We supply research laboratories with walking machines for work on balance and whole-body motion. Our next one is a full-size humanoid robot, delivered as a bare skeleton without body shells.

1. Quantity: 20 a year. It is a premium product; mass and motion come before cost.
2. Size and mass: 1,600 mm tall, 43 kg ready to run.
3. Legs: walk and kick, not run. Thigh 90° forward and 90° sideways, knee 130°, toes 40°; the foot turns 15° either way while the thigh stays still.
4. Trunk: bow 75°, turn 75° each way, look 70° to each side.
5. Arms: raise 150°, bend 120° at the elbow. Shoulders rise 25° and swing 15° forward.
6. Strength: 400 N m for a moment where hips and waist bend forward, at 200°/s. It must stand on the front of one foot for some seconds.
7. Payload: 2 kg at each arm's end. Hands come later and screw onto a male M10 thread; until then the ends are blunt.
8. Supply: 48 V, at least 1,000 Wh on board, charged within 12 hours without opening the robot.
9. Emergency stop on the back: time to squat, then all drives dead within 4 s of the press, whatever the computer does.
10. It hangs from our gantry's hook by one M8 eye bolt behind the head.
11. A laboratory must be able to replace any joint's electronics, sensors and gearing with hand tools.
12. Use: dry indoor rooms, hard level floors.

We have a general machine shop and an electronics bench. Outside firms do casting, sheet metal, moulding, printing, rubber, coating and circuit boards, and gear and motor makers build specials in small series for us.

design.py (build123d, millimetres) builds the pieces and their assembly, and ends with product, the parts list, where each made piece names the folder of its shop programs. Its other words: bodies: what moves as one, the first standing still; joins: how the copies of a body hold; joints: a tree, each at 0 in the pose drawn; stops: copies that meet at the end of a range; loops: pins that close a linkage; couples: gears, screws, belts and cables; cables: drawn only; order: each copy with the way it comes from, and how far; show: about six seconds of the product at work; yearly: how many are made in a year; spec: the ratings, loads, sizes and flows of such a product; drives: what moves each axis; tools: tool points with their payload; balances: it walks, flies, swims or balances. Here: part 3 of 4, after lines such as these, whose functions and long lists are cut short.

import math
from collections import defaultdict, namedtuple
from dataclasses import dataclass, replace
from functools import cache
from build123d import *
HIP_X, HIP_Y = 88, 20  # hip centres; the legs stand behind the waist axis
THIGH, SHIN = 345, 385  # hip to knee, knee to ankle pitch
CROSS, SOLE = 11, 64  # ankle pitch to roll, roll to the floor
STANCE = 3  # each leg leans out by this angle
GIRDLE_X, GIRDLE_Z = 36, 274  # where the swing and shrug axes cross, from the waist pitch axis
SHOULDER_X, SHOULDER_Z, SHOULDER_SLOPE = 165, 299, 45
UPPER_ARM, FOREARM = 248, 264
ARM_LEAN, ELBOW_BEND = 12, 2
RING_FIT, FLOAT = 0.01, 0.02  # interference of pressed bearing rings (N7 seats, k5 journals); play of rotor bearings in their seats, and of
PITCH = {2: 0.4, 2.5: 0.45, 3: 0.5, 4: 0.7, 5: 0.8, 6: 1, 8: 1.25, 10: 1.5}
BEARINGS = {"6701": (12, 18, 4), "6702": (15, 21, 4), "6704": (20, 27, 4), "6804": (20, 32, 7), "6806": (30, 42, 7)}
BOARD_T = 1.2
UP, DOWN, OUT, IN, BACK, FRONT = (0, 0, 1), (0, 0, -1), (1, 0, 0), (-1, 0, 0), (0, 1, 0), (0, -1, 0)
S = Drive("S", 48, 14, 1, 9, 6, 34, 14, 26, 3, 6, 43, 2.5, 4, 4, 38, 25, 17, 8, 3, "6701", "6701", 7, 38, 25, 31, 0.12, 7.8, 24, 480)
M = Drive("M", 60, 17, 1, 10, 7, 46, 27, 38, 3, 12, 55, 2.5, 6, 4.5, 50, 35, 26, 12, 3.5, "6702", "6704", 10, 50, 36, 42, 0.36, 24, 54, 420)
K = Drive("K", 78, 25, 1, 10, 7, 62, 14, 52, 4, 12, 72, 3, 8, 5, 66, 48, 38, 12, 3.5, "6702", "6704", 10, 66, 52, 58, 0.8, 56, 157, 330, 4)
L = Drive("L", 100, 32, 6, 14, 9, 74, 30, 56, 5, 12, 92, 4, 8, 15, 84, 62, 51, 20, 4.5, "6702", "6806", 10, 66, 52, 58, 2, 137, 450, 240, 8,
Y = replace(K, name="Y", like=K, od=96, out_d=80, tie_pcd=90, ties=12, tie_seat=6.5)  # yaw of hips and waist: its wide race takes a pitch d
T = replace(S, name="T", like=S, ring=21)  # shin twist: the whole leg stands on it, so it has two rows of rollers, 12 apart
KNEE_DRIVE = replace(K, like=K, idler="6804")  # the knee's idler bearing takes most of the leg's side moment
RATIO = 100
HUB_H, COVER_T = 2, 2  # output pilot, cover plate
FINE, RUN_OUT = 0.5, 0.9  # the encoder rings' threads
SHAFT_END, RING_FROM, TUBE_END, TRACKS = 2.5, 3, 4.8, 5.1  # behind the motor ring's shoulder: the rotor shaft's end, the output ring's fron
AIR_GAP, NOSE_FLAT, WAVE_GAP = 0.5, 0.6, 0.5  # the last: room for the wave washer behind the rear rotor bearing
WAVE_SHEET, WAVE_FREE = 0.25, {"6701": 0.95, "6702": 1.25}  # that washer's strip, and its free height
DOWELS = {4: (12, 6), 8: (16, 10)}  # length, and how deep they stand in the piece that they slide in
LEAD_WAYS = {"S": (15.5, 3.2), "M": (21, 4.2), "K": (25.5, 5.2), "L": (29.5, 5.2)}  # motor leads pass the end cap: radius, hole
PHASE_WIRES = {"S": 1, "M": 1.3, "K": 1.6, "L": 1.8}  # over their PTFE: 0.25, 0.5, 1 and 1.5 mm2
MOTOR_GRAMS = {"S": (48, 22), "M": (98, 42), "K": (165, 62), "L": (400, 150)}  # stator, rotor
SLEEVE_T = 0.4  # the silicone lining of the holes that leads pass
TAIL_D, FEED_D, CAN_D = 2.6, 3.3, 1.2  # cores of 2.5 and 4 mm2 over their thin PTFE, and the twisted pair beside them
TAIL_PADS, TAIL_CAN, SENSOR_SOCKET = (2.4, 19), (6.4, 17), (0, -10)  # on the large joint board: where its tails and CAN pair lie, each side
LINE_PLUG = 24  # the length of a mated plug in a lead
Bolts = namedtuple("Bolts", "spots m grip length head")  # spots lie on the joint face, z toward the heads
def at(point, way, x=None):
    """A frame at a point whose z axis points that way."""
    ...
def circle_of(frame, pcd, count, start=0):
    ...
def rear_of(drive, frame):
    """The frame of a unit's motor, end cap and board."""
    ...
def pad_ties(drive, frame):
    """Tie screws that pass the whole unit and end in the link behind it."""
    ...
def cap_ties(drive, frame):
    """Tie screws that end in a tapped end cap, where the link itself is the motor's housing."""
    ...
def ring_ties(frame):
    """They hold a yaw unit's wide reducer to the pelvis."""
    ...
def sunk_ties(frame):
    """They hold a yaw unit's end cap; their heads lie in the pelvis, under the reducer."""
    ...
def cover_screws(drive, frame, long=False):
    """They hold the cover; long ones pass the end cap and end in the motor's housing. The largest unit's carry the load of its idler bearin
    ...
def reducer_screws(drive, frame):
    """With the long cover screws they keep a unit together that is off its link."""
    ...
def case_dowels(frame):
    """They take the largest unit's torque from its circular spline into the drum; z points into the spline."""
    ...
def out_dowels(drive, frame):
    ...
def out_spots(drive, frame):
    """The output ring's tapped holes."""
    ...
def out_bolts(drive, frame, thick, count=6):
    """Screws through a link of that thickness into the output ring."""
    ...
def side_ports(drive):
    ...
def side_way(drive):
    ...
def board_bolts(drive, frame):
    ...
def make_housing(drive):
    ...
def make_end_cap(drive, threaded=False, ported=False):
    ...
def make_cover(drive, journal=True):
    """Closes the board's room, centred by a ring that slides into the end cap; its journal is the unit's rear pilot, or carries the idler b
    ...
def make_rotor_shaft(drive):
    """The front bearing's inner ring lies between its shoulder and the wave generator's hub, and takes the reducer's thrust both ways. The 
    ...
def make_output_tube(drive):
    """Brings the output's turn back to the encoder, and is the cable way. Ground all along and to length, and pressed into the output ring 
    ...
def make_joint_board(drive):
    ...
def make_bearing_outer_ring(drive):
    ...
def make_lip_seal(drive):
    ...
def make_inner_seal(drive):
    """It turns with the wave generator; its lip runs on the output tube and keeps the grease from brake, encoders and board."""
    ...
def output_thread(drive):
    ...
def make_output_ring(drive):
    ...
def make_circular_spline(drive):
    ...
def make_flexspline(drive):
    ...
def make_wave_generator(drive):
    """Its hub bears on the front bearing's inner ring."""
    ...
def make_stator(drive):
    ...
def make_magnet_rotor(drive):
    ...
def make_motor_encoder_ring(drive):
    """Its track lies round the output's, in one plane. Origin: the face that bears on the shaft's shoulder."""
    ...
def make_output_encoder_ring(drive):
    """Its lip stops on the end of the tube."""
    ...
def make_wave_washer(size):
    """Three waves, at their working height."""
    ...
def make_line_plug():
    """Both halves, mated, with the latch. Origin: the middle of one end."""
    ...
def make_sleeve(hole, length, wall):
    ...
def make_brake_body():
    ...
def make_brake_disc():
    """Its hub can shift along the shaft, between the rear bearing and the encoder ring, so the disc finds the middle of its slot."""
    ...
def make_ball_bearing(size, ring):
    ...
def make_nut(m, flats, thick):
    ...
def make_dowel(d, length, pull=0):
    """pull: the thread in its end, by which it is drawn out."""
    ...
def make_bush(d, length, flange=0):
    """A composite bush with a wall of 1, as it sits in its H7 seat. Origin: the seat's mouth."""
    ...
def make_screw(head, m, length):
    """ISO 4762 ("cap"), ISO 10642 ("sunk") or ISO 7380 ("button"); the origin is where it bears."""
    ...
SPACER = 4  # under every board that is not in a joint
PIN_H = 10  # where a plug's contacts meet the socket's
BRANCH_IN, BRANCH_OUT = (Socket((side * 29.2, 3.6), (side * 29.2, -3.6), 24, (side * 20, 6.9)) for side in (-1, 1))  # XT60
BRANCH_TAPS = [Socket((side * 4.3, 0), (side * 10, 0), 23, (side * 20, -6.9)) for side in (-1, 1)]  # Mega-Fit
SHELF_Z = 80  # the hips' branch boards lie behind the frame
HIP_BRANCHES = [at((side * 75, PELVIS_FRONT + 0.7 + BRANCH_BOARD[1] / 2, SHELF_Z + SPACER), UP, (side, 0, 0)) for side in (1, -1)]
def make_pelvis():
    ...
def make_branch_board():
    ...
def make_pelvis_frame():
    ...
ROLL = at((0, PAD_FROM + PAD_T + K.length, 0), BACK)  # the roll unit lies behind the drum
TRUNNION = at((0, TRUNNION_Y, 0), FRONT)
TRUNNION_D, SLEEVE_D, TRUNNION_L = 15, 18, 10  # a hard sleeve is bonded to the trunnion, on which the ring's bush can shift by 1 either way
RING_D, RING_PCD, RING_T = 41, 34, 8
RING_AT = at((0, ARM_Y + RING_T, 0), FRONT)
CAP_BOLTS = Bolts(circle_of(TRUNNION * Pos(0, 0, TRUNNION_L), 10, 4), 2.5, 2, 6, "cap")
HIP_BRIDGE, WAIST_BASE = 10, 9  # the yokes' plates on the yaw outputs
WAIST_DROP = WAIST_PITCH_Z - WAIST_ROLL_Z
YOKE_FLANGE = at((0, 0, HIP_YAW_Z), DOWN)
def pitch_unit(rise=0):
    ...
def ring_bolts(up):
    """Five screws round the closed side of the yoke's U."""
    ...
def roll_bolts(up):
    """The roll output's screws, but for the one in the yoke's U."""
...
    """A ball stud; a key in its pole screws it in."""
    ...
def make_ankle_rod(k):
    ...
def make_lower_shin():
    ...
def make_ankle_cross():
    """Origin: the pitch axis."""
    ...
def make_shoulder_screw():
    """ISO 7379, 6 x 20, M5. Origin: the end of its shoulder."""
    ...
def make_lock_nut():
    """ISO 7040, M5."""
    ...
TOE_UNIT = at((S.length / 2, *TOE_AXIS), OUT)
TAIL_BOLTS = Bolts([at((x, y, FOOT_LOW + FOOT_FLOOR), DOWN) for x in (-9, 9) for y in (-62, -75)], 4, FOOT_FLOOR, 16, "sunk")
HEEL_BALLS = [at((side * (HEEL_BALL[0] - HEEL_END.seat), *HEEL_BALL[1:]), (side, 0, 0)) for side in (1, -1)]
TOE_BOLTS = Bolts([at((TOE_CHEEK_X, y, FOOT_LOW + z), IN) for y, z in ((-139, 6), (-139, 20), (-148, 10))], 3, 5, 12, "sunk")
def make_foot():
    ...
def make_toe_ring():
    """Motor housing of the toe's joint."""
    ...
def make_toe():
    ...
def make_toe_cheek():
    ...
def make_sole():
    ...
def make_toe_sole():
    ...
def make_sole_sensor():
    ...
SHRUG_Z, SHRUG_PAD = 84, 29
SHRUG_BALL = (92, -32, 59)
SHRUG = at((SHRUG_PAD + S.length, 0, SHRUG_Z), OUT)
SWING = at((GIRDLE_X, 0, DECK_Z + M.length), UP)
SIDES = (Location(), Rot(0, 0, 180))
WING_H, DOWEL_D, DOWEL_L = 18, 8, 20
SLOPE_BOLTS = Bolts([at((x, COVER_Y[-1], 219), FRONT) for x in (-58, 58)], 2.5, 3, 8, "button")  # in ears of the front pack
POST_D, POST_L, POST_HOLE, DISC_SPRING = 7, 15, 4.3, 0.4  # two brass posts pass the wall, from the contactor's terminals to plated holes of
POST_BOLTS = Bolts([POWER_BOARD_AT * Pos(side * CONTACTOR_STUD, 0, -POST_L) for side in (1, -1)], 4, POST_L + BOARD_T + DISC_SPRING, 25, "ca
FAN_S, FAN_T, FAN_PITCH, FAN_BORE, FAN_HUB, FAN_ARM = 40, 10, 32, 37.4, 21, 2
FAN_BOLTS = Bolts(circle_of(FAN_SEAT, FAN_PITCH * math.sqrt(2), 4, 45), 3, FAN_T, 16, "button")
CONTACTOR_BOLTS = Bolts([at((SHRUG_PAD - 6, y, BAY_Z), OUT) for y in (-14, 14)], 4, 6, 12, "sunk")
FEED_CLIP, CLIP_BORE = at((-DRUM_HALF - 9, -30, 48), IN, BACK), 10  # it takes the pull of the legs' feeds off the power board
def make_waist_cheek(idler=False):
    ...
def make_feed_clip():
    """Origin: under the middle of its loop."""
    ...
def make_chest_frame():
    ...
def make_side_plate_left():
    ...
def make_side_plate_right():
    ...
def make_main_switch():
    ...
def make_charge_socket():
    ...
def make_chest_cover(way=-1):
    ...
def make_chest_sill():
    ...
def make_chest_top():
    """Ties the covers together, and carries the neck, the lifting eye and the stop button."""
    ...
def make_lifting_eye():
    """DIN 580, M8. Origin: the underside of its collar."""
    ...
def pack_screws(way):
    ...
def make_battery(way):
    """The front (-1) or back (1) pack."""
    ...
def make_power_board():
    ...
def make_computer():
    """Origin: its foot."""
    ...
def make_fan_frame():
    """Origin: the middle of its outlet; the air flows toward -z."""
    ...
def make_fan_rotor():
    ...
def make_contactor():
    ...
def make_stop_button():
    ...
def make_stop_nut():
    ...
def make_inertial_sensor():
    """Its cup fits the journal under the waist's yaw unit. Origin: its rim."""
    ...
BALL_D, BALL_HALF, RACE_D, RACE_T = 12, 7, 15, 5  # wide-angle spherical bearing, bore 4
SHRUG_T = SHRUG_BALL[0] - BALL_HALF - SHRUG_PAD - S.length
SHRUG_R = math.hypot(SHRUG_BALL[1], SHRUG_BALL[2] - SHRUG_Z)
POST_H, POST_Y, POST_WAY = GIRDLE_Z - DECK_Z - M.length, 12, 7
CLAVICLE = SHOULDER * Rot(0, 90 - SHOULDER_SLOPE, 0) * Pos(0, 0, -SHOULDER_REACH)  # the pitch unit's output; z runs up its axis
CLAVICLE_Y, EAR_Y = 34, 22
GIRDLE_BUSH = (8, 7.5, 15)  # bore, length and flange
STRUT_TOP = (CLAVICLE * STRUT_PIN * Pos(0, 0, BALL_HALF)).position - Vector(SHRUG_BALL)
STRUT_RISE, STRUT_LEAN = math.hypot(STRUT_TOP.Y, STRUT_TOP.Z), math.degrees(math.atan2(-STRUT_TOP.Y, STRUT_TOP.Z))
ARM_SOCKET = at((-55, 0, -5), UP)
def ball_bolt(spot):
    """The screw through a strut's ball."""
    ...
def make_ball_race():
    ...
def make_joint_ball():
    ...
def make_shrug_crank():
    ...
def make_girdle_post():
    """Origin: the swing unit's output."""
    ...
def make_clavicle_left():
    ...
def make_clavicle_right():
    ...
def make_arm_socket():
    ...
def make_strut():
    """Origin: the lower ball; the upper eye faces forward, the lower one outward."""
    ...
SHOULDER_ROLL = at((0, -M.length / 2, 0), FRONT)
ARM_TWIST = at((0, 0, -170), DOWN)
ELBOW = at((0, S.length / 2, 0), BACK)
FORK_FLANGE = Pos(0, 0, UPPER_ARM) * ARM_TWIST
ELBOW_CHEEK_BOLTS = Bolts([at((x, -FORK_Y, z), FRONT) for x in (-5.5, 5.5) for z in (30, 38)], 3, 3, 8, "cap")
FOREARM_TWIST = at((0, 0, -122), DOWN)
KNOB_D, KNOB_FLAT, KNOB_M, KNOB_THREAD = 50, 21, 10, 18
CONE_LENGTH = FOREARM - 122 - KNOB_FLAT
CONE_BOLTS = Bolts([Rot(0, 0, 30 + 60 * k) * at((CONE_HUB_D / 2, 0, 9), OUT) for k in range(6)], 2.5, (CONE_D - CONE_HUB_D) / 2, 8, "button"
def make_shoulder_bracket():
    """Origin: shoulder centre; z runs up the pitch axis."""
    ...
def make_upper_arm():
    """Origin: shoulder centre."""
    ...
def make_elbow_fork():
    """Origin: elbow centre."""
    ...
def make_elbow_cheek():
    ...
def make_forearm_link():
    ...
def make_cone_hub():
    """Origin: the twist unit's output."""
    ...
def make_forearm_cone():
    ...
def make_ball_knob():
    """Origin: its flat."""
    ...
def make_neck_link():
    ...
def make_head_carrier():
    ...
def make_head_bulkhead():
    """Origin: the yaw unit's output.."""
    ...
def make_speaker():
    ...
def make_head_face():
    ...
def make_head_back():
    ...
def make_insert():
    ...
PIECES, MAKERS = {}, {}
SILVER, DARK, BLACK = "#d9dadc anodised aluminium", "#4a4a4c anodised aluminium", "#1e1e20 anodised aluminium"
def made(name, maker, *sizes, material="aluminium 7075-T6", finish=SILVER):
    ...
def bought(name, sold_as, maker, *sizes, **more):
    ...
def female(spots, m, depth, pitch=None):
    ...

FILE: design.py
for size in (S, M, K, L, Y, T):
    n, rollers = size.name, {Y: f"crossed roller bearing, race {Y.out_d}, C0 19 kN", T: "two-row roller bearing, C0 12 kN"}.get(size, "crossed roller bearing")
    reducer = f"strain wave reducer, short cup unit {size.gear} with {rollers}, {RATIO} to 1, {size.rated} N m"
    bought(f"Bearing outer ring {n}", reducer, make_bearing_outer_ring, size, material="bearing steel", finish="bright steel" if size.core in (S, M) else "blackened steel")
    bought(f"Lip seal {n}", reducer, make_lip_seal, size, material="rubber NBR", finish="black rubber")
    bought(f"Inner seal {n}", reducer, make_inner_seal, size, material="rubber NBR", finish="black rubber")
    bought(f"Output ring {n}", reducer, make_output_ring, size, material="bearing steel", finish="grey steel",
           threads=female(out_spots(size, Location()), size.out_m, output_thread(size)))
    bought(f"Circular spline {n}", reducer, make_circular_spline, size, material="ductile iron", finish="grey steel" if size.core is S else "blackened steel")
    bought(f"Flexspline {n}", reducer, make_flexspline, size, material="alloy steel", finish="bright steel")
    bought(f"Wave generator {n}", reducer, make_wave_generator, size, material="bearing steel", finish="bright steel")
    if size not in (K, Y):
        made(f"Output tube {n}", make_output_tube, size, material="stainless steel 304", finish="stainless steel")
for size in (S, M, K, L):
    n = size.name
    motor = f"frameless torque motor {size.stator} x {size.stack}, bore {size.rotor_bore}, {size.motor} N m, 48 V"
    bought(f"Stator {n}", motor, make_stator, size, material="silicon steel and copper", finish="copper", grams=MOTOR_GRAMS[n][0])
    bought(f"Magnet rotor {n}", motor, make_magnet_rotor, size, material="steel ring with neodymium magnets", finish="nickel", grams=MOTOR_GRAMS[n][1])
    made(f"Rotor shaft {n}", make_rotor_shaft, size)
    made(f"Tapped end cap {n}", make_end_cap, size, True, size is S, finish=DARK if size is M else BLACK)
    made(f"Cover {n}", make_cover, size, finish=DARK)
    if size is not L:
        made(f"Motor housing {n}", make_housing, size, finish=BLACK if size is K else SILVER)
        made(f"End cap {n}", make_end_cap, size, finish=BLACK if size is K else SILVER)
        made(f"Joint board {n}", make_joint_board, size, material="FR4", finish="green")
    if size in (S, M):
        outer_d = BEARINGS[size.bearing][1]
        bought(f"Wave washer {size.bearing}", f"wave washer {outer_d - 2.8:g} x {outer_d - 0.4:g} x {WAVE_SHEET} for a ball bearing, free height {WAVE_FREE[size.bearing]}, 15 N at {WAVE_GAP}", make_wave_washer, size.bearing,
               material="spring steel", finish="blackened steel", flexible=True)
        bought(f"Motor encoder ring {n}", f"magnetic encoder ring, screw-on hub M{size.nose} x {FINE}, 7 pole pairs", make_motor_encoder_ring, size, material="steel", finish="blackened steel",
               threads=female([Pos(0, 0, -RUN_OUT)], size.nose, SHAFT_END - RUN_OUT, FINE))
        bought(f"Output encoder ring {n}", f"magnetic encoder ring, screw-on hub M{size.tube} x {FINE}, absolute", make_output_encoder_ring, size, material="steel", finish="blackened steel",
               threads=female([Pos(0, 0, -RING_FROM)], size.tube, TUBE_END - RING_FROM, FINE))
made("Ported end cap K", make_end_cap, K, True, True, finish=BLACK)
made("Knee cover", make_cover, KNEE_DRIVE, finish=DARK)
for size, (bore_d, outer_d, width) in BEARINGS.items():
    for ring in ("inner", "outer"):
        bought(f"Bearing {size} {ring} ring", f"sealed thin ball bearing {size}, {bore_d} x {outer_d} x {width}", make_ball_bearing, size, ring, material="bearing steel", finish="bright steel")
for size in (M, K):
    made(f"Lid {size.name}", make_cover, size, False, finish=DARK)
PIECES["Toe end cap"], MAKERS["Toe end cap"] = {**PIECES["Tapped end cap S"], "finish": SILVER}, MAKERS["Tapped end cap S"]
# The brake holds its joint's rated torque: 140 N m there.
BRAKE = f"spring-applied brake 1.4 N m, 48 V, {L.ledge} x {L.brake}"
bought("Brake body", BRAKE, make_brake_body, material="steel and copper", finish="zinc steel", grams=110)
bought("Brake disc", BRAKE, make_brake_disc, material="steel", finish="grey steel", grams=25)

for name, maker in {"Pelvis": make_pelvis, "Pelvis frame": make_pelvis_frame, "Hip yoke": make_hip_yoke, "Waist yoke": make_waist_yoke, "Left thigh": make_thigh_left, "Right thigh": make_thigh_right,
                    "Left hip cheek": make_hip_cheek_left, "Right hip cheek": make_hip_cheek_right, "Left knee cheek": make_knee_cheek_left, "Right knee cheek": make_knee_cheek_right,
                    "Left knee ring": make_knee_ring_left, "Right knee ring": make_knee_ring_right, "Shin": make_shin, "Toe cheek": make_toe_cheek,
                    "Ankle crank": make_ankle_crank, "Lower shin": make_lower_shin, "Foot": make_foot, "Toe": make_toe, "Waist cheek": make_waist_cheek, "Chest frame": make_chest_frame,
                    "Left side plate": make_side_plate_left, "Right side plate": make_side_plate_right, "Front cover": make_chest_cover, "Chest top": make_chest_top, "Shrug crank": make_shrug_crank, "Girdle post": make_girdle_post,
                    "Left clavicle": make_clavicle_left, "Right clavicle": make_clavicle_right, "Strut": make_strut, "Shoulder bracket": make_shoulder_bracket, "Upper arm": make_upper_arm,
                    "Elbow fork": make_elbow_fork, "Elbow cheek": make_elbow_cheek, "Forearm link": make_forearm_link, "Cone hub": make_cone_hub, "Forearm cone": make_forearm_cone,
                    "Head carrier": make_head_carrier, "Head bulkhead": make_head_bulkhead}.items():
    made(name, maker)
made("Hip drum", make_drum, finish=BLACK)
made("Waist drum", make_drum, WAIST_DROP, finish=BLACK)
made("Toe ring", make_toe_ring, finish=BLACK)
made("Waist idler cheek", make_waist_cheek, True)
made("Back cover", make_chest_cover, 1)
made("Chest sill", make_chest_sill, material="aluminium 6061-T6")
made("Bearing ring", make_bearing_ring, finish=DARK)
made("Trunnion cap", make_trunnion_cap, finish=DARK)
made("Neck link", make_neck_link, finish="#77777a anodised aluminium")
made("Outer ankle rod", make_ankle_rod, 0, material="alloy steel 42CrMo4", finish="blackened steel")
made("Inner ankle rod", make_ankle_rod, 1, material="alloy steel 42CrMo4", finish="blackened steel")
made("Ankle cross", make_ankle_cross, finish=DARK)
made("Sole", make_sole, material="rubber", finish="black rubber")
made("Toe sole", make_toe_sole, material="rubber", finish="black rubber")
made("Face", make_head_face, material="PA12", finish="gloss black paint")
made("Head back", make_head_back, material="PA12", finish="gloss black paint")
for name, maker in {"Thigh board": make_thigh_board, "Ankle board": make_ankle_board, "Power board": make_power_board, "Branch board": make_branch_board}.items():
    made(name, maker, material="FR4", finish="green")

BALL_JOINT, COMPOSITE = "wide-angle spherical plain bearing 4 x 15, 35 degrees", {"material": "mild steel strip with sintered bronze and PTFE lining", "finish": "tin-plated steel"}
ROD_END, STUD_END = "rod end M5, male, right-hand, bore 5, 4.2 kN", "wide-angle ball joint with M5 shank and M6 stud, 35 degrees, 5 kN"
SHANK = [{"male": True, "d": ROD_M, "pitch": PITCH[ROD_M], "from": (0, 0, -EYE_SHANK), "to": (0, 0, EYE_THREAD - EYE_SHANK)}]
bought("Rod eye", ROD_END, make_rod_eye, CRANK_END, material="zinc steel", finish="zinc steel", grams=9.2, threads=SHANK)
bought("Rod end ball", ROD_END, make_crank_ball, material="bearing steel", finish="chrome", grams=3.8)
bought("Heel eye", STUD_END, make_rod_eye, HEEL_END, material="steel", finish="blackened steel", threads=SHANK)
bought("Heel ball", STUD_END, make_heel_ball, material="bearing steel", finish="blackened steel",
       threads=[{"male": True, "d": HEEL_STUD[0], "pitch": PITCH[HEEL_STUD[0]], "from": (0, 0, -HEEL_END.seat), "to": (0, 0, -HEEL_END.seat - HEEL_STUD[1])}])
bought("Jam nut", f"ISO4035 M{ROD_M}", make_nut, ROD_M, 8, JAM_NUT_T, finish="blackened steel")
bought("Strut race", BALL_JOINT, make_ball_race, material="steel", finish="bright steel")
bought("Strut ball", BALL_JOINT, make_joint_ball, material="bearing steel", finish="bright steel")
bought("Sole sensor", "strain sensor with amplifier for foot contact, 8 V", make_sole_sensor, material="aluminium", finish="dark grey plastic", grams=12)
for name, d, length, flange, grams in (("Bush", PIN_D, 8, BUSH_FLANGE, 1.79), ("Short bush", PIN_D, 4, BUSH_FLANGE, 1.13), ("Girdle bush", *GIRDLE_BUSH, 2.33)):
    bought(name, f"flanged composite bush {d} x {d + 2} x {length}, flange {flange}", make_bush, d, length, flange, grams=grams, **COMPOSITE)
bought("Trunnion bush", f"wrapped composite bush {SLEEVE_D} x {SLEEVE_D + 2} x {RING_T}", make_bush, SLEEVE_D, RING_T, **COMPOSITE)
bought("Trunnion sleeve", f"hardened and ground inner ring {TRUNNION_D} x {SLEEVE_D} x {TRUNNION_L}", make_trunnion_sleeve, material="bearing steel", finish="bright steel")

bought("Pitch screw", "shoulder screw 6 x 20, M5, ISO 7379, 12.9", make_shoulder_screw, material="alloy steel", finish="blackened steel", grams=8.2,
       threads=[{"male": True, "d": 5, "pitch": PITCH[5], "from": (0, 0, -2.4), "to": (0, 0, -9.5)}])
bought("Lock nut", "ISO7040 M5", make_lock_nut, finish="zinc steel")
for name, d, length in (("Roll pin", PIN_D, ROLL_PIN_L), ("Girdle pin", GIRDLE_BUSH[0], 40)):
    bought(name, f"hardened and ground pivot pin {d} f7 x {length}, with an M{d // 2} thread to draw it out", make_dowel, d - FLOAT, length, d // 2, material="hardened steel", finish="bright steel")
for name, d, length in (("Waist dowel", DOWEL_D, DOWEL_L), *((f"Dowel {d}x{length}", d, length) for d, (length, _) in DOWELS.items())):
    bought(name, f"hardened pull dowel {d} m6 x {length}, steel, DIN 7979", make_dowel, d, length, 5 if d == 8 else 2.5, material="hardened steel", finish="bright steel")
for name, finish in (("Line plug", "white plastic"), ("Red line plug", "#c8202a plastic")):
    bought(name, "latched wire-to-wire plug pair, 6 crimp contacts at 3 mm, 8.5 A each", make_line_plug, material="PA6", finish=finish, grams=3)
bought("Braking resistor", "wirewound resistor 4.7 ohm, 50 W, 500 J a pulse, in an aluminium case", make_braking_resistor, material="aluminium", finish="gold anodised aluminium", grams=32)
bought("Lifting eye", "eye bolt DIN580 M8, 140 kg, steel C15E, zinc-plated", make_lifting_eye, material="steel", finish="zinc steel", grams=47,
       threads=[{"male": True, "d": 8, "pitch": PITCH[8], "from": (0, 0, -13), "to": (0, 0, 0)}])
bought("Cable clip", "self-adhesive twin clip for 6.5 mm cables", make_cable_clip, material="PA6", finish="black plastic")
bought("Main switch", "round rocker switch, hole 15, on-off, 3 A 250 V", make_main_switch, material="PA6", finish="black plastic", grams=3.1)
bought("Charge socket", "GX aviation connector, 12 mm panel socket, 2 pins, 125 V, 5 A", make_charge_socket, material="zinc alloy, nickel plated", finish="nickel", grams=6,
       threads=[{"male": True, "d": 12, "pitch": 1, "from": (0, 0, 0), "to": (0, 0, 9.5)}])
bought("Charge socket nut", "panel nut M12 x 1", make_nut, 12, 14, 2, material="brass", finish="nickel", threads=[{"male": False, "d": 12, "pitch": 1, "from": (0, 0, 0), "to": (0, 0, 2)}])
bought("Feed clip", f"nylon P-clip for a bundle of {CLIP_BORE} mm, hole M3", make_feed_clip, material="PA6", finish="black plastic")
bought("Board spacer", "nylon spacer 3.2 x 5 x 4", make_spacer, 3.2, 5, SPACER, material="PA6", finish="black plastic")
bought("Contact post", f"brass spacer sleeve {POST_HOLE} x {POST_D} x {POST_L}, tin-plated", make_spacer, POST_HOLE, POST_D, POST_L, material="brass", finish="tin-plated brass")
bought("Disc spring", f"disc spring DIN 2093 A, 8 x 4.2 x {DISC_SPRING}, pressed flat", make_spacer, 4.2, 8, DISC_SPRING, material="spring steel", finish="blackened steel")
bought("Service socket", "USB-C service socket, potted, 15 x 15", make_service_socket, material="PA6", finish="black plastic", grams=4)
bought("Arm socket", "round cable connector 16 mm, 48 V 15 A", make_arm_socket, material="zinc", finish="nickel", grams=18)
for name, way, strings in (("Front battery", -1, 3), ("Back battery", 1, 5)):
    bought(name, f"lithium battery pack 48 V, 13S{strings}P, {157 * strings} Wh, with protection board, fuse, thermistor and XT60 lead", make_battery, way, material="lithium cells in an aluminium case",
           finish="dark grey paint", grams=750 * strings, threads=female(pack_screws(way).spots, 4, 8) + female(SLOPE_BOLTS.spots if way < 0 else [], 2.5, 7))
bought("Computer", "embedded computer 12 V 15 W with heat sink, radio and four CAN ports", make_computer, material="aluminium", finish="black anodised aluminium", grams=160,
       threads=female(FAN_BOLTS.spots, FAN_BOLTS.m, 8))
FAN = f"axial fan {FAN_S} x {FAN_S} x {FAN_T}, 12 V, 11 m3/h"
bought("Fan frame", FAN, make_fan_frame, material="PBT", finish="black plastic", grams=9.9)
bought("Fan rotor", FAN, make_fan_rotor, material="PBT", finish="dark grey plastic", grams=6.8)
bought("Contactor", "DC contactor 48 V 100 A, coil 12 V, tapped terminals M4", make_contactor, material="PBT", finish="black plastic", grams=130,
       threads=female(CONTACTOR_BOLTS.spots, 4, 8) + female(POST_BOLTS.spots, POST_BOLTS.m, 11))
bought("Stop button", "short-body emergency stop switch with a latching mushroom, two break contacts", make_stop_button, material="PA6", finish="red plastic", grams=22,
       threads=[{"male": True, "d": 16, "pitch": 1, "from": (0, 0, 0), "to": (0, 0, -12)}])
bought("Stop button nut", "panel nut M16 x 1", make_stop_nut, material="PA6", finish="black plastic", threads=[{"male": False, "d": 16, "pitch": 1, "from": (0, 0, -4), "to": (0, 0, -8)}])
bought("Inertial sensor", "inertial sensor 5 to 24 V, 0.4 W, CAN, in a round case", make_inertial_sensor, material="aluminium", finish="#45443c paint", grams=70)
bought("Ball", "ball knob 50 mm, M10, black", make_ball_knob, material="phenolic plastic", finish="gloss black plastic", grams=87.8, threads=female([at((0, 0, 0), DOWN)], KNOB_M, KNOB_THREAD))
bought("Speaker", "speaker 40 mm, 3 W, with microphone and 48 V bus amplifier", make_speaker, material="steel", finish="black plastic", grams=30)
bought("Insert", "INSERT M3x6", make_insert)


# ---------------------------------------------------------------- the robot, joint by joint, in its order of assembly
PLACES, BODIES = defaultdict(list), {"pelvis": []}
JOINS, JOINTS, STOPS, LOOPS, COUPLES, DRIVES, CABLES, PLUGS, TOOLS, UNITS = [], [], [], [], [], [], [], [], [], {}
Unit = namedtuple("Unit", "drive frame fixed output cap cover")
RED, WHITE, BLUE, SHEATH = "#c8202a plastic", "white plastic", "#2a70c8 plastic", "black rubber"
FED_ELSEWHERE = ("hip yaw", "hip roll", "waist roll", "toe", "elbow", "neck yaw")  # no lead passes their covers
STANDARD = {"cap": ("Cap screw", "ISO4762"), "sunk": ("Countersunk screw", "ISO10642"), "button": ("Button screw", "ISO7380")}


def put(piece, body, place):
    PLACES[piece].append(place)
    BODIES.setdefault(body, []).append(f"{piece}-{len(PLACES[piece])}")
    return BODIES[body][-1]


def world(frame, point=(0, 0, 0)):
    return [round(v, 4) for v in (frame * Pos(*point)).position]


def heading(frame, way=UP):
    return [round(v, 6) for v in (frame * Pos(*way)).position - frame.position]


def step(copies, frame=None, way=UP, travel=40):
    copies = [copies] if isinstance(copies, str) else list(copies)
    return {"put": copies, "from": heading(frame, way), "travel": travel} if frame else {"put": copies}


def aside(name, steps, frame, way=UP, travel=80):
    """A group that is built on the bench and then put on."""
    return [{"group": name, "steps": steps}, step("@" + name, frame, way, travel)]


def screws(bolts, body, frame=Location()):
    """The steps that drive a set of screws; those that point the same way share one."""
    kind, standard = STANDARD[bolts.head]
    name, ways = f"{kind} M{bolts.m}x{bolts.length}", {}
    # Cap screws are class 12.9, the others 10.9; all are set with medium thread locker, which is listed as no join
    bought(name, f"{standard} M{bolts.m}x{bolts.length}", make_screw, bolts.head, bolts.m, bolts.length, finish="blackened steel")
    for spot in bolts.spots:
        ways.setdefault(tuple(heading(frame * spot)), []).append(put(name, body, frame * spot * Pos(0, 0, bolts.grip)))
    return [{"put": copies, "from": list(way), "travel": bolts.length + 8} for way, copies in ways.items()]


def sleeve(hole, length, wall, body, mouth, grips=None):
    """The step that lines a cable's hole in that wall; grips: the diameter of a cable whose pull it also takes."""
    name, thick = f"Sleeve {hole}x{length}", (hole - grips) / 2 if grips else SLEEVE_T
    bought(name, f"silicone sleeving {hole - 2 * thick:g} x {thick:g}, {length} long", make_sleeve, hole, length, thick, material="silicone", finish="black rubber")
    JOINS.append([put(name, body, mouth), wall, "glue"])
    return step(JOINS[-1][0], mouth, UP, length + 25)


def dowels(d, spots, link, body):
    """The step that drives dowels into a link, through to the piece that they slide in."""
    length, depth = DOWELS[d]
    pins = [put(f"Dowel {d}x{length}", body, spot * Pos(0, 0, -depth)) for spot in spots]
    JOINS.extend([pin, link, "press"] for pin in pins)
    return step(pins, spots[0], UP, length + 8)


def flanged(drive, frame, thick, link, body):
    """The steps that dowel a link to an output and screw it down."""
    return [dowels(drive.dowel, out_dowels(drive, frame), link, body), *screws(out_bolts(drive, frame, thick), body)]


def bearing(size, place, inner_body, outer_body, shaft, seat=None, held="press"):
    """Without a seat, the outer ring is free to slide."""
    rings = [put(f"Bearing {size} inner ring", inner_body, place), put(f"Bearing {size} outer ring", outer_body, place)]
    JOINS.extend([[rings[0], shaft, "press"], *([[rings[1], seat, held]] if seat else [])])
    return rings


def bush(piece, body, mouth, seat):
    JOINS.append([put(piece, body, mouth), seat, "press"])
    return step(JOINS[-1][0], mouth, UP, 15)


def hinge(name, on, moves, frame, axis, limits=None):
    JOINTS.append({"name": name, "type": "hinge", "on": on, "moves": moves, "at": world(frame), "axis": axis, **({"range": list(limits)} if limits else {})})


def on(body, frame, *points, side=1):
    """Corners of a cable's way that move with a body; side mirrors them in x."""
    return [(body, (frame * Pos(side * x, y, z)).position) for x, y, z in points]


def rear(name, beside, straight, corner):
    """A way from a driver's pads, beside the axis, out through its cover: straight so far behind the unit, with a corner further on."""
    d, frame, fixed = UNITS[name][:3]
    axis = Plane(frame).z_dir
    shift = (Vector(beside) - axis * axis.dot(Vector(beside))).normalized() * 0.26 * d.port
    return [(fixed, frame.position + shift - axis * depth) for depth in (d.board + BOARD_T, d.length + straight, d.length + corner)]


def mouth(name, corner):
    """A way from the mouth of a cover's port, where a large driver's tails go into their sheath, to a corner further on."""
    d, frame, fixed = UNITS[name][:3]
    return on(fixed, frame, (0, 0, -d.length - d.journal_h), (0, 0, -d.length - d.journal_h - corner))


def through(name, straight, corner, x=0, y=0):
    """A way from a driver out through the unit's output tube."""
    d, frame, fixed, output = UNITS[name][:4]
    return on(fixed, frame, (x, y, -d.board - BOARD_T)) + on(output, frame, (x, y, straight), (x, y, corner))


def on_driver(name, *points):
    """Corners of a way on a unit's board, at heights above its top."""
    d, frame, fixed = UNITS[name][:3]
    return on(fixed, frame * at((0, 0, -d.board - BOARD_T), DOWN), *points)


def tails(name, exit, beyond=0):
    """The ways of a large driver's red and black tail and its CAN pair. They lie flat on their pads, and leave by the cover's "port", the output's "tube" or the end cap's "side", up to so far beyond it."""
    d, (x, y), half, flat = UNITS[name].drive, TAIL_PADS, TAIL_D / 2 + 0.05, TAIL_D / 2
    top, back, under = d.length + d.journal_h - d.board - BOARD_T, half - d.eye / 2 + 0.45, -BOARD_T - flat
    pads, beside = [(-x, y), (x, y), (-TAIL_CAN[0], TAIL_CAN[1])], half + (TAIL_D + CAN_D) / 2
    if exit == "port":
        return [on_driver(name, (*pad, flat), (u, 0, flat), (u, 0, top), *[(u, 0, top + beyond)] * bool(beyond)) for pad, u in zip(pads, (-half, half, -beside))]
    if exit == "tube":
        return [on_driver(name, (*pad, flat), (u, v, flat), (u, v, flat - 8)) + through(name, 0, beyond, u, -v)[1:] for pad, (u, v) in zip(pads, ((-half, back), (half, back), (-2 * half, back + flat)))]
    return [on_driver(name, (*pad, z), *((u, v, z) for v in (d.seat / 2 - 2, K.od / 2, K.od / 2 + beyond))) for pad, (u, z) in zip(pads, ((-half, under), (half, under), (0, under - 1.9)))]


def out_of_plug(body, place, socket, rise):
    """The ways of a red and a black core and their CAN pair out of their plugs, up to a corner so far above the tall one."""
    return [on(body, place, *((*pin, BOARD_T + z) for z in (low, socket.top, socket.top + rise))) for pin, low in ((socket.plus, PIN_H), (socket.minus, PIN_H), (socket.can, 4))]


def cable(d, finish, way):
    """A cable along straight runs, with each corner rounded as widely as its neighbours allow."""
    runs = [b - a for (_, a), (_, b) in zip(way, way[1:])]
    turns = [0, *(math.tan(math.radians(a.get_angle(b)) / 2) for a, b in zip(runs, runs[1:])), 0]
    radii = [run.length / max(a + b, 1e-6) for run, a, b in zip(runs, turns, turns[1:])]
    points = []
    for k, (body, corner) in enumerate(way):
        for run, sign in ((runs[max(k - 1, 0)], -1), (runs[min(k, len(runs) - 1)], 1)):
            point = corner + run.normalized() * sign * turns[k] * min(radii[max(k - 1, 0):k + 1])
            if not points or (point - points[-1][1]).length > 1:
                points.append((body, point, run.normalized()))
    CABLES.append({"d": d, "finish": finish, "through": [[body, [round(v, 2) for v in point], [round(v, 4) for v in heading]] for body, point, heading in points]})


def twin(d, starts, middle=(), ends=([], [], [])):
    """A red and a black core and their CAN pair, each from its own start to its own end, and side by side round the corners between."""
    between = lambda red, black, _: (red[-1][1] + black[-1][1]) / 2
    line, apart, corners = [between(*starts), *(point for _, point in middle), between(*ends)] if middle else [], starts[0][-1][1] - starts[1][-1][1], []
    for before, (body, corner), after in zip(line, middle, line[2:]):
        across = (corner - before).cross(after - corner).normalized() * (d / 2 + 0.1)
        apart = across if across.dot(apart) > 0 else -across
        above = ((corner - before).normalized() + (after - corner).normalized()).cross(apart).normalized() * (d + CAN_D) / 2
        corners.append([(body, corner + shift) for shift in (apart, -apart, above)])
    for k, (size, finish) in enumerate(((d, RED), (d, SHEATH), (CAN_D, SHEATH))):
        cable(size, finish, [*starts[k], *(corner[k] for corner in corners), *ends[k][::-1]])


def line_plug(a, b, across, piece="Line plug"):
    """Puts a plug midway between two corners, on the first one's body, with its latch toward across; gives the points at its two ends."""
    body, along = a[0], (b[1] - a[1]).normalized()
    place = at((a[1] + b[1]) / 2 - along * LINE_PLUG / 2, tuple(along), Vector(across).cross(along))
    PLUGS.append(step(put(piece, body, place), place, BACK, 12))
    return on(body, place, (0, 0, 0), (0, 0, LINE_PLUG))


def parted(d, finish, way, run, across, piece="Line plug"):
    """A cable with a plug in that run."""
    first, second = line_plug(*way[run:run + 2], across, piece)
    cable(d, finish, [*way[:run + 1], first])
    cable(d, finish, [second, *way[run + 1:]])


def joint_unit(name, drive, frame, parent, child, axis, limits, link=None, carried=False, lid=False, clock=None, end_cap=None, cover=None):
    """A driven joint and the steps that build it. link: the copy that is the motor's housing, else the unit has its own and stands on a pad; carried: the motor rides on the child;
    clock: the frame of the output's screws, where that is turned from the unit's."""
    d, c, motor = drive, drive.core, rear_of(drive, frame)
    n, small = c.name, "S" if c is S else "M"
    fixed, output, rotor = (child, parent, name + " rotor") if carried else (parent, child, name + " rotor")
    housing = link or put(f"Motor housing {n}", fixed, motor)
    stator, magnets, shaft = put(f"Stator {n}", fixed, motor), put(f"Magnet rotor {n}", rotor, motor), put(f"Rotor shaft {n}", rotor, motor)
    cap = put(end_cap or (f"Tapped end cap {n}" if link else f"End cap {n}"), fixed, motor)
    first = bearing(d.bearing, frame * Pos(0, 0, -d.shoulder - 2), rotor, fixed, shaft, housing, "glue")
    second = bearing(d.bearing, frame * Pos(0, 0, WAVE_GAP - d.web - 1.5), rotor, fixed, shaft)
    washer = put(f"Wave washer {d.bearing}", fixed, frame * Pos(0, 0, -d.web - 1.5))
    gear = [put(f"{piece} {d.name}", body, clock if clock and body == output else frame)
            for piece, body in (("Wave generator", rotor), ("Flexspline", output), ("Output ring", output), ("Circular spline", fixed), ("Bearing outer ring", fixed), ("Lip seal", fixed), ("Inner seal", rotor))]
    tube = put(f"Output tube {'M' if c is K else d.name}", output, frame)
    rings = [put(f"Motor encoder ring {small}", rotor, frame * Pos(0, 0, -d.encoder)), put(f"Output encoder ring {small}", output, frame * Pos(0, 0, -d.encoder))]
    board = put(f"Joint board {'K' if d is L else n}", fixed, frame * at((0, 0, -d.board), DOWN))
    cover = put(cover or f"{'Lid' if lid else 'Cover'} {n}", fixed, motor)
    # The wave generator is set with a retaining compound that a puller breaks; board, encoder rings, reducer, brake and end cap come off with screws alone.
    JOINS.extend([[stator, housing, "glue"], [magnets, shaft, "glue"], [gear[0], shaft, "glue"], [tube, gear[2], "press"]])
    brake = [put("Brake body", fixed, frame), put("Brake disc", rotor, frame)] if d.brake else []
    if brake:
        JOINS.append([brake[0], cap, "glue"])
    hinge(name, parent, child, frame, axis, limits)
    hinge(rotor, fixed, rotor, frame, axis)
    COUPLES.append({"follows": rotor, "drive": name, "ratio": RATIO if carried else -RATIO, "between": gear[:2], "unit": True})
    DRIVES.append({"joint": name, "by": [stator, magnets], "rated": d.rated, "peak": d.peak, "speed": d.speed, "brake": bool(brake)})
    UNITS[name] = Unit(d, frame, fixed, output, cap, cover)
    for finish, spot in zip((RED, WHITE, BLUE), circle_of(Location(), 1.17 * PHASE_WIRES[n], 3, 90)):  # they run on over the board to its phase pads
        x, y, _ = spot.position
        cable(PHASE_WIRES[n], finish, on(fixed, frame, (x, y + c.lead_r, 1 - d.web), (x, y + c.lead_r, -d.board - 0.5)))
    journal = 0 if lid else d.journal_h
    lead_sleeve = sleeve(LEAD_WAYS[n][1], round(d.floor - d.web, 1), cap, fixed, frame * at((0, c.lead_r, -d.floor), DOWN))
    port_sleeve = [] if name.endswith(FED_ELSEWHERE) else [sleeve(d.port, COVER_T + journal, cover, fixed, frame * at((0, 0, -d.length - journal), DOWN))]
    behind = lambda copies: step(copies, frame, DOWN, d.length)
    steps = [behind(stator), *aside(rotor, [step(shaft), behind(magnets), step(first, frame, UP, 20), behind(second)], frame, DOWN, d.length),
             *aside(name + " cap", [step(cap), step(washer, frame, UP, 10), lead_sleeve], frame, DOWN, d.length), *(screws(sunk_ties(frame), fixed) if d is Y else []), *([behind(brake)] if brake else []), behind(rings[0]),
             *([dowels(4, case_dowels(frame), housing, fixed)] if d is L else []), step(gear, frame), step(tube, frame, UP, d.length + 5), behind(rings[1]), behind(board),
             *screws(board_bolts(d, frame), fixed), behind(cover), *screws(cover_screws(d, frame, long=not link), fixed), *port_sleeve]
    if link:
        return steps + screws(ring_ties(frame) if d is Y else cap_ties(d, frame), fixed)
    return aside(name + " unit", [step(housing), *steps, *screws(reducer_screws(d, frame), fixed)], frame, UP, d.length + 10) + screws(pad_ties(d, frame), fixed)


def cheek_on(name, cheek, drive, body, inner_body):
    """The steps that put a cheek with its bearing on the journal of that joint."""
    frame, cover = UNITS[name].frame, UNITS[name].cover
    rings = bearing(drive.idler, frame * Pos(0, 0, -drive.length - drive.journal_h), inner_body, body, cover, cheek)
    return aside(name + " cheek", [step(cheek), step(rings, frame, UP, 15)], frame, DOWN, 30)


def gimbal(name, piece, frame, yoke, place, yoke_body, body, up, roll_axis, roll_range):
    """A drum in its yoke, which lies at place: the drum's copy, the steps that give it its roll unit and trunnion, and those that fix it in the yoke. up: the side of the yoke's bridge."""
    drum = put(piece, body, frame)
    steps = joint_unit(name, K, frame * ROLL, yoke_body, body, roll_axis, roll_range, carried=True, clock=place * ROLL)
    ring, cap = put("Bearing ring", yoke_body, place * RING_AT), put("Trunnion cap", body, frame * TRUNNION * Pos(0, 0, TRUNNION_L))
    lined = [step(ring), bush("Trunnion bush", yoke_body, place * RING_AT * Rot(180, 0, 0), ring)]
    JOINS.append([put("Trunnion sleeve", body, frame * TRUNNION), drum, "glue"])
    steps += [step(JOINS[-1][0], frame, FRONT, 15), *aside(name + " ring", lined, frame, FRONT, 15), step(cap, frame, FRONT, 15), *screws(CAP_BOLTS, body, frame)]
    return drum, steps, [dowels(K.dowel, out_dowels(K, place * ROLL), yoke, yoke_body), *screws(roll_bolts(up), yoke_body, place), *screws(ring_bolts(up), yoke_body, place)]


def board_on_spacers(piece, body, place, bolts, frame):
    spacers = [put("Board spacer", body, frame * spot) for spot in bolts.spots]
    return [step(spacers, place, UP, 30), step(put(piece, body, place), place, UP, 50), *screws(bolts, body, frame)]


def ball_link(name, on, other, first, second):
    """A rod between a ball on one body and a ball on the other."""
    JOINTS.append({"name": name, "type": "ball", "on": on, "moves": name, "at": world(first), "axis": list((second.position - first.position).normalized())})
    LOOPS.append({"between": [name, other], "type": "ball", "at": world(second)})


def leg(side, word):
    b = lambda part: f"{word.lower()} {part}"
    yaw = PELVIS * Pos(side * HIP_X, HIP_Y, 0)
    hip = yaw * Rot(0, -side * STANCE, 0)
    turned = hip * Rot(0, 90 - 90 * side, 0)  # the right drum is the left one, upside down
    mirrored = lambda spot: spot if side > 0 else Location(Plane(*((-v.X, v.Y, v.Z) for v in (spot.position, Plane(spot).x_dir, Plane(spot).z_dir))))
    sided = lambda bolts: bolts._replace(spots=[mirrored(spot) for spot in bolts.spots])
    across, along = heading(hip, OUT), heading(hip, UP)
    yoke = put("Hip yoke", b("hip yoke"), yaw)
    outer = [step(yoke, yaw, DOWN), *flanged(K, yaw * YOKE_FLANGE, HIP_BRIDGE, yoke, b("hip yoke"))]

    drum, roll, yoke_screws = gimbal(b("hip roll"), "Hip drum", turned, yoke, yaw, b("hip yoke"), b("hip drum"), 1, [0, -side, 0], (-25 - STANCE, 100 - STANCE))
    # Straight ahead the thigh reaches the pelvis frame at 110; it goes on to 120 with the leg turned out by 30. Inward roll needs the other leg out of the way.
    steps = [step(drum), *joint_unit(b("hip pitch"), L, turned * pitch_unit(), b("hip drum"), b("thigh"), [-v for v in across], (-HIP_EXTENSION, 120), drum), *roll]
    thigh = put(f"{word} thigh", b("thigh"), hip)
    socket = put("Service socket", b("thigh"), hip * mirrored(SERVICE_SOCKET))
    sleeves = [sleeve(hole, PORT_L, thigh, b("thigh"), hip * at((side * (POCKET_X + POCKET_W / 2 + PORT_L), PORT_Y, z), (side, 0, 0)), d) for z, hole, d in THIGH_PORTS]
    clip = put("Cable clip", b("thigh"), hip * Pos(side * sum(KNEE_LEADS) / 2, REAR_FLOOR, CLIP_Z))
    JOINS.extend([copy, thigh, "glue"] for copy in (socket, clip))
    steps += [step(thigh, hip, (side, 0, 0), 120), *flanged(L, turned * pitch_unit(), CHEEK_T, thigh, b("thigh")), step(socket, hip, FRONT), *sleeves, step(clip, hip, BACK, 50)]
    seat = hip * mirrored(RESISTOR)
    steps += [sleeve(RESISTOR_WAY, WEB_T, thigh, b("thigh"), hip * mirrored(RESISTOR_PORT)), step(put("Braking resistor", b("thigh"), seat), seat), *screws(RESISTOR_BOLTS, b("thigh"), seat)]
    steps += cheek_on(b("hip pitch"), put(f"{word} hip cheek", b("thigh"), hip), L, b("thigh"), b("hip drum")) + screws(sided(HIP_CHEEK_BOLTS), b("thigh"), hip)
    x, y, z = THIGH_BOARD_AT.position
    steps += board_on_spacers("Thigh board", b("thigh"), hip * at((side * x, y, z), FRONT), sided(THIGH_BOARD_BOLTS), hip)

    knee = hip * Pos(0, 0, -THIGH)
    knee_turned = knee * Rot(0, 0, 90 - 90 * side)
    shin, ring = put("Shin", b("shin"), knee), put(f"{word} knee ring", b("shin"), knee_turned)
    calf = [step(shin), sleeve(SHIN_WAY, 16, shin, b("shin"), knee * SHIN_PORT), step(ring, knee), dowels(4, [knee * spot for spot in SHIN_DOWELS], ring, b("shin")), *screws(SHIN_BOLTS, b("shin"), knee)]
    calf += joint_unit(b("knee"), KNEE_DRIVE, knee_turned * KNEE_UNIT, b("thigh"), b("shin"), across, (KNEE_STOP, 145), ring, carried=True, cover="Knee cover")
    calf += joint_unit(b("shin twist"), T, knee * SHIN_TWIST, b("shin"), b("lower shin"), along, (-20, 20))
    foot, ankle = knee * Pos(0, 0, -SHIN - CROSS) * Rot(0, side * STANCE, 0), knee * Pos(0, 0, -SHIN)
    lower, cross, last = put("Lower shin", b("lower shin"), knee), put("Ankle cross", b("ankle cross"), ankle), put("Foot", b("foot"), foot)
    pitch_screw = put("Pitch screw", b("lower shin"), ankle * at((-side * SHIN_X, 0, 0), (side, 0, 0)))
    nut = put("Lock nut", b("lower shin"), ankle * at((-side * SHIN_X, 0, 0), (-side, 0, 0)))
    hinge(b("ankle pitch"), b("lower shin"), b("ankle cross"), ankle, across, (ANKLE_STOP, 45))
    hinge(b("ankle roll"), b("ankle cross"), b("foot"), foot, [0, -side, 0], (STANCE - 30, STANCE + 30))
    STOPS.extend([{"joint": b("knee"), "at": KNEE_STOP, "between": [ring, thigh]}, {"joint": b("ankle pitch"), "at": ANKLE_STOP, "between": [cross, lower]}])
    toe_ring, toe, toe_cheek = put("Toe ring", b("foot"), foot), put("Toe", b("toe"), foot), put("Toe cheek", b("toe"), foot)
    forefoot = [step(toe_ring), *joint_unit(b("toe"), S, foot * TOE_UNIT, b("foot"), b("toe"), list(IN), (0, 45), toe_ring, end_cap="Toe end cap"),
                sleeve(side_way(S), 5, UNITS[b("toe")].cap, b("foot"), foot * TOE_UNIT * side_ports(S)[0] * Pos(0, 0, S.od / 2), 3), step(toe, foot, OUT, 70), *screws(out_bolts(S, TOE_UNIT, 6), b("toe"), foot),
                *cheek_on(b("toe"), toe_cheek, S, b("toe"), b("foot")), *screws(TOE_BOLTS, b("toe"), foot)]
    pin, sensor = put("Roll pin", b("foot"), foot * ROLL_PIN), put("Sole sensor", b("foot"), foot)
    soles = put("Sole", b("foot"), foot * Pos(0, 0, -SOLE)), put("Toe sole", b("toe"), foot * Pos(0, 0, -SOLE))
    JOINS.extend([copy, under, "glue"] for copy, under in ((pin, last), (sensor, last), (soles[0], last), (soles[1], toe), (soles[1], toe_cheek)))
    bushes = [bush("Bush" if length == 8 else "Short bush", b("ankle cross"), ankle * seat, cross) for length, seat in BUSHES]
    whole_foot = [step(last), step(sensor, foot), *aside(b("cross"), [step(cross), *bushes], foot), step(pin, foot, BACK, 60), *aside(b("forefoot"), forefoot, foot, FRONT, 60),
                  *screws(TAIL_BOLTS, b("foot"), foot), step(soles, foot, DOWN, 10)]
    calf += [step(lower, knee, DOWN), *screws(LOWER_SHIN_BOLTS, b("lower shin"), knee), *aside(b("whole foot"), whole_foot, knee, DOWN), step(pitch_screw, knee, (side, 0, 0), 40), step(nut, knee, (-side, 0, 0), 15)]
    rods = []
    for k, (which, unit) in enumerate(zip(("outer", "inner"), ANKLE_UNITS)):
        crank_body, rod_body, out = b(f"{which} ankle crank"), b(f"{which} ankle rod"), side * (1 - 2 * k)
        frame = knee * unit * Rot(0, 0, (0 if out > 0 else 180) - 30)
        # The cranks reach their ends together; one leads the other by 45 at most, which the controller keeps to
        calf += joint_unit(crank_body, M, knee * unit, b("shin"), crank_body, [0, -out, 0], (-60, 60), shin, lid=True, clock=frame)
        place = knee * unit * at((0, 0, -M.length - SPACER), DOWN)
        calf += board_on_spacers("Ankle board", b("shin"), place, Bolts(ankle_board_spots(place * Pos(0, 0, -SPACER)), 2.5, SPACER + BOARD_T, 10, "cap"), Location())
        cable(4, SHEATH, rear(crank_body, UP, 0, 4))
        calf += [step(put("Ankle crank", crank_body, frame), frame), *screws(out_bolts(M, frame, CRANK_PLATE), crank_body)]
        balls = frame * CRANK_PIN * Pos(0, 0, CRANK_END.seat), foot * HEEL_BALLS[out < 0] * Pos(0, 0, HEEL_END.seat)
        down, mouth = (balls[1].position - balls[0].position).normalized(), EYE_SHANK - ROD_THREAD
        rod = put(f"{which.capitalize()} ankle rod", rod_body, at(balls[0].position + down * mouth, tuple(down)))
        ends = []
        for ball, way, names, body, place in ((balls[0], down, ("Rod eye", "Rod end ball"), crank_body, balls[0] * Rot(90, 0, 0)), (balls[1], -down, ("Heel eye", "Heel ball"), b("foot"), balls[1])):
            eye = at(ball.position, tuple(-way), way.cross(Plane(ball).z_dir))
            end = [step([put(names[0], rod_body, eye), put(names[1], body, place)]), step(put("Jam nut", rod_body, eye * Pos(0, 0, -mouth)), eye, DOWN, 15)]
            ends += aside(f"{rod_body} {names[0].lower()}", end, eye, UP, 20)
        ball_link(rod_body, crank_body, b("foot"), *balls)
        rods += aside(rod_body, [step(rod), *ends], foot, (out, 0, 0), 30) + screws(crank_bolt(frame * CRANK_PIN), crank_body)
    steps += aside(b("calf"), calf + rods, hip, (side, 0, 0), 100) + flanged(K, knee_turned * KNEE_UNIT, 7, thigh, b("thigh"))
    steps += cheek_on(b("knee"), put(f"{word} knee cheek", b("thigh"), hip), KNEE_DRIVE, b("thigh"), b("shin")) + screws(sided(KNEE_CHEEK_BOLTS), b("thigh"), hip)
    port = sleeve(side_way(K), (K.od - K.seat) // 2, UNITS[b("hip yaw")].cap, "pelvis", UNITS[b("hip yaw")].frame * side_ports(K)[0] * Pos(0, 0, K.od / 2))
    leg_cables(side, b, yaw, hip, knee, foot)
    return [port, *outer, *aside(b("leg"), steps, yaw, DOWN, 120), *yoke_screws]


def leg_cables(side, b, yaw, hip, knee, foot):
    along = lambda body, frame: lambda *points: on(body, frame, *points, side=side)
    pelvis, yoke, thigh, shin, sole = along("pelvis", yaw), along(b("hip yoke"), yaw), along(b("thigh"), hip), along(b("shin"), knee), along(b("foot"), foot)
    y, ((upper, *_), (lower, *_)), (short, long) = PORT_Y, THIGH_PORTS, KNEE_LEADS
    board, wall = ANKLE_UNITS[0].position.Y - M.length - SPACER - BOARD_T, 40
    high, low = (unit.position.Z for unit in ANKLE_UNITS)
    branch, row = PELVIS * HIP_BRANCHES[side < 0], HIP_BRANCHES[0].position.Y - HIP_Y
    twin(TAIL_D, tails(b("hip yaw"), "side", 7), ends=out_of_plug("pelvis", branch, BRANCH_TAPS[0], 8.5))
    twin(TAIL_D, tails(b("hip roll"), "tube", 30), yoke((0, 150, 60)) + pelvis((30, 125, 105), (48, 20, 102), (46, -26, 112)), out_of_plug("pelvis", branch, BRANCH_TAPS[1], 9))
    sheath = lambda s, x: pelvis((x, row + s * side * (FEED_D / 2 + 0.05), FEED_Z + 1.7 * (not s)))
    twin(FEED_D, [way + sheath(s, 28) + sheath(s, 32) for way, s in zip(out_of_plug("pelvis", branch, BRANCH_OUT, FEED_Z - SHELF_Z - SPACER - BOARD_T - BRANCH_OUT.top), (1, -1, 0))])
    cable(LEG_FEED, SHEATH, pelvis((32, row, FEED_Z), (60, row, FEED_Z), (108, -30, 50)) + thigh((112, y, -55), (76, y, lower), (wall, y, lower), (17, y, lower)))
    cable(LEG_CABLE, SHEATH, through(b("hip pitch"), CHEEK_T, 33) + thigh((88, -8, -50), (70, y, upper), (wall, y, upper), (17, y, upper)))
    on_board = lambda spot, rise: on(b("thigh"), hip * Pos(side * POCKET_X, *tuple(THIGH_BOARD_AT.position)[1:]), (spot[0], -BOARD_T - rise, spot[1]))
    socket, plug = (0, HIP_SOCKET.plus[1]), -BOARD_T - HIP_SOCKET.top
    for name in ("hip pitch", "knee"):
        twin(TAIL_D, tails(b(name), "port"))
    cable(LEG_CABLE, SHEATH, mouth(b("hip pitch"), 26) + thigh((-72, 19, -48), (-40, 38, -116)) + on_board(socket, plug - 21) + on_board(socket, plug) + on_board(socket, -BOARD_T - PIN_H))
    cable(LEG_CABLE, SHEATH, thigh((short, y, -196), (short, y, CLIP_Z - 4), (short, y, -235), (short, 17, -268), (short, 17, 47 - THIGH), (52, 17, 47 - THIGH)) + mouth(b("knee"), 24)[::-1])
    loop = thigh((long, y, -196), (long, y, CLIP_Z - 4), (long, y, -232), (long, 25, -260), (long, 25, 54 - THIGH), (80, 18, 54 - THIGH)) + shin((90, -10, -18), (8, -52, -52), (0, board - 10, high + ANKLE_INLET))
    if side > 0:  # the left loop alone has a plug
        parted(LEG_CABLE, SHEATH, loop, 6, UP)
    else:
        cable(LEG_CABLE, SHEATH, loop)
    for finish, (x, z), inlet in zip((RED, SHEATH, WHITE), ANKLE_LINKS, (3, 0, -3)):
        cable(2, finish, on(b("shin"), knee, (x, board, high + z), (x + 3, board - 22, high + z - 2), (inlet, board - 22, low + ANKLE_INLET), (inlet, board - 10, low + ANKLE_INLET)))
    x, floor, z = RESISTOR_PORT.position
    cable(3.2, WHITE, thigh((x, floor + 10, z - 10), (x, floor + 10, z), (x, THIGH_BOARD_AT.position.Y, z)))  # braking resistor
    cable(3, WHITE, on_board(SERVICE_PORT, 4) + on_board(SERVICE_PORT, 22) + thigh((4, -36, -190), (40, -32, -228), (42, 30, -250), (-5, 30, -285), (-3, 4, -294), (1, -15, -294), (1, -24, -294)))  # service socket
    cable(2.4, RED, [point for spot, rises in zip(THIGH_LINK, ((0, 16), (16, 0))) for rise in rises for point in on_board(spot, rise)])
    cable(3, SHEATH, shin((0, board - 10, low + ANKLE_OUTLET), (0, board - 21, low + ANKLE_OUTLET), (0, board - 21, SHIN_PORT.position.Z)) + rear(b("shin twist"), BACK, 2, SHIN_PORT.position.Z - SHIN_TWIST.position.Z - T.length)[::-1])
    cable(3.5, WHITE, shin((0, board - 10, high + ANKLE_OUTLET), (0, board - 28, high + ANKLE_OUTLET), (11, board - 24, -215), (12, -30, -262), (12, -28, -290)) + sole((12, -14, 70), (10, -70, 62), (4, -70, 25), (0, -37, 22), (0, -37, -13.5)))
    port = on(b("foot"), foot * TOE_UNIT * side_ports(S)[0], (0, 0, 55), (0, 0, S.od / 2), (0, 0, S.seat / 2 - 1))
    cable(3, SHEATH, on(b("foot"), foot, (-4, -39, -13.9), (-4, -39, 6)) + port)

def arm(side, word):
    """The steps that build a side's girdle drives on the chest frame, and those that hang the arm on them."""
    b = lambda part: f"{word.lower()} {part}"
    half = CHEST * SIDES[side < 0]  # the right side's pieces are the left ones, turned about
    crank = CHEST * at((side * SHRUG.position.X, 0, SHRUG_Z), (side, 0, 0), (0, SHRUG_BALL[1], SHRUG_BALL[2] - SHRUG_Z))
    inside = joint_unit(b("shrug crank"), S, half * SHRUG, "chest", b("shrug crank"), list(IN), (-38, 87), clock=crank)
    inside += joint_unit(b("girdle swing"), M, half * SWING, "chest", b("girdle post"), [0, 0, -side], (-20, 20))
    post = put("Girdle post", b("girdle post"), half * SWING)
    lined = [step(post), sleeve(POST_WAY, 3.5, post, b("girdle post"), half * SWING * at((0, 0, HUB_H + 0.5), DOWN))]
    inside += [*aside(b("post"), lined, half, UP, 40), *screws(out_bolts(M, half * SWING, 6), b("girdle post"))]

    place, pivot = half * CLAVICLE, CHEST * Pos(side * GIRDLE_X, 0, GIRDLE_Z)
    clavicle, pin = put(f"{word} clavicle", b("clavicle"), place), put("Girdle pin", b("clavicle"), pivot * at((0, -EAR_Y + 2, 0), BACK))
    for way in (BACK, FRONT):
        inside.append(bush("Girdle bush", b("girdle post"), pivot * at((0, 0, 0), way) * Pos(0, 0, POST_Y), post))
    # The shrug's top is reached with the swing near its middle
    hinge(b("shrug"), b("girdle post"), b("clavicle"), pivot, [0, -side, 0], (-10, 30))
    socket = put("Arm socket", b("clavicle"), place * ARM_SOCKET)
    JOINS.extend([[pin, clavicle, "glue"], [socket, clavicle, "glue"]])
    # On its sloping axis the hanging arm clears the strut once it is lifted to 20, and nears the neck at both ends of its range.
    girdle = [step(clavicle), *joint_unit(b("shoulder pitch"), M, place, b("clavicle"), b("shoulder"), [-side * v for v in heading(place)], (-170, 170), clavicle, lid=True), step(socket, place)]
    outside = aside(b("girdle"), girdle, place, UP, 100) + [step(pin, CHEST, BACK, 60), step(put("Shrug crank", b("shrug crank"), crank), crank), *screws(out_bolts(S, crank, 6), b("shrug crank"))]

    top = STRUT_TOP + Vector(SHRUG_BALL)
    seats = crank * Pos(SHRUG_R, 0, SHRUG_T), CHEST * at((side * top.X, top.Y + BALL_HALF, top.Z), FRONT)
    balls = [seat * Pos(0, 0, BALL_HALF) for seat in seats]
    leaning = Pos(balls[0].position) * Rot(STRUT_LEAN, 0, 0)
    strut, ends = put("Strut", b("strut"), leaning * SIDES[side < 0]), []
    for ball, race, body in zip(balls, (balls[0], leaning * at((side * STRUT_TOP.X, 0, STRUT_RISE), FRONT)), (b("shrug crank"), b("clavicle"))):
        ends.append(step([put("Strut race", b("strut"), race), put("Strut ball", body, ball)], race, UP, 20))
        JOINS.append([ends[-1]["put"][0], strut, "press"])
    ball_link(b("strut"), b("clavicle"), b("shrug crank"), *balls[::-1])
    outside += aside(b("strut"), [step(strut), *ends], CHEST, (side, -1, 0), 60) + screws(ball_bolt(seats[0]), b("shrug crank")) + screws(ball_bolt(seats[1]), b("clavicle"))

    centre = CHEST * Pos(side * SHOULDER_X, 0, SHOULDER_Z)
    bracket, upper = centre * Rot(0, side * (90 - SHOULDER_SLOPE), 0), centre * Rot(0, -side * ARM_LEAN, 0)
    outside += [step(put("Shoulder bracket", b("shoulder"), bracket), bracket), *screws(out_bolts(M, place, 6), b("shoulder"))]
    # Inward the arm comes to the vertical: there it reaches the clavicle, and the ball the hip.
    outside += joint_unit(b("shoulder roll"), M, bracket * SHOULDER_ROLL, b("shoulder"), b("upper arm"), [0, -side, 0], (-ARM_LEAN, 175 - ARM_LEAN), clock=upper * SHOULDER_ROLL)
    limb = [step(put("Upper arm", b("upper arm"), upper))]
    limb += joint_unit(b("arm twist"), S, upper * ARM_TWIST, b("upper arm"), b("elbow fork"), [side * v for v in heading(upper)], (0, 180))
    elbow = upper * Pos(0, 0, -UPPER_ARM)
    fore = elbow * Rot(0, side * ELBOW_BEND, 0)
    fork = put("Elbow fork", b("elbow fork"), elbow)
    lined = [step(fork), sleeve(S.port, 11, fork, b("elbow fork"), elbow * FORK_FLANGE * at((0, 0, HUB_H + 0.5), DOWN))]
    limb += [*aside(b("fork"), lined, elbow, DOWN, 40), *screws(out_bolts(S, upper * ARM_TWIST, 6), b("elbow fork"))]
    link, wrist = put("Forearm link", b("forearm"), fore), fore * FOREARM_TWIST
    lower = [step(link), *joint_unit(b("elbow"), S, fore * ELBOW, b("elbow fork"), b("forearm"), [0, side, 0], (-ELBOW_BEND, 135 - ELBOW_BEND), link, carried=True, clock=elbow * ELBOW)]
    lower += [sleeve(side_way(S), 5, UNITS[b("elbow")].cap, b("forearm"), fore * ELBOW * side_ports(S)[side < 0] * Pos(0, 0, S.od / 2), 3.5), sleeve(S.port, 4, link, b("forearm"), wrist * Pos(0, 0, -S.length - 6))]
    lower += joint_unit(b("forearm twist"), S, wrist, b("forearm"), b("hand"), heading(fore), (-90, 90))
    ball = put("Ball", b("hand"), wrist * Pos(0, 0, CONE_LENGTH))
    lower += [step(put("Cone hub", b("hand"), wrist), wrist), *screws(out_bolts(S, wrist, 6), b("hand")), step(put("Forearm cone", b("hand"), wrist), wrist), *screws(CONE_BOLTS, b("hand"), wrist), step(ball, wrist)]
    limb += aside(b("lower arm"), lower, elbow, FRONT, 70) + screws(out_bolts(S, elbow * ELBOW, 6), b("elbow fork"))
    limb += cheek_on(b("elbow"), put("Elbow cheek", b("elbow fork"), elbow), S, b("elbow fork"), b("forearm")) + screws(ELBOW_CHEEK_BOLTS, b("elbow fork"), elbow)
    TOOLS.append({"on": ball, "at": world(fore, (0, 0, -FOREARM)), "payload_kg": 2})
    arm_cables(side, b, place, upper, elbow, fore)
    return inside, outside + aside(b("arm"), limb, CHEST, FRONT, 100) + screws(out_bolts(M, upper * SHOULDER_ROLL, 7, 12), b("upper arm"))
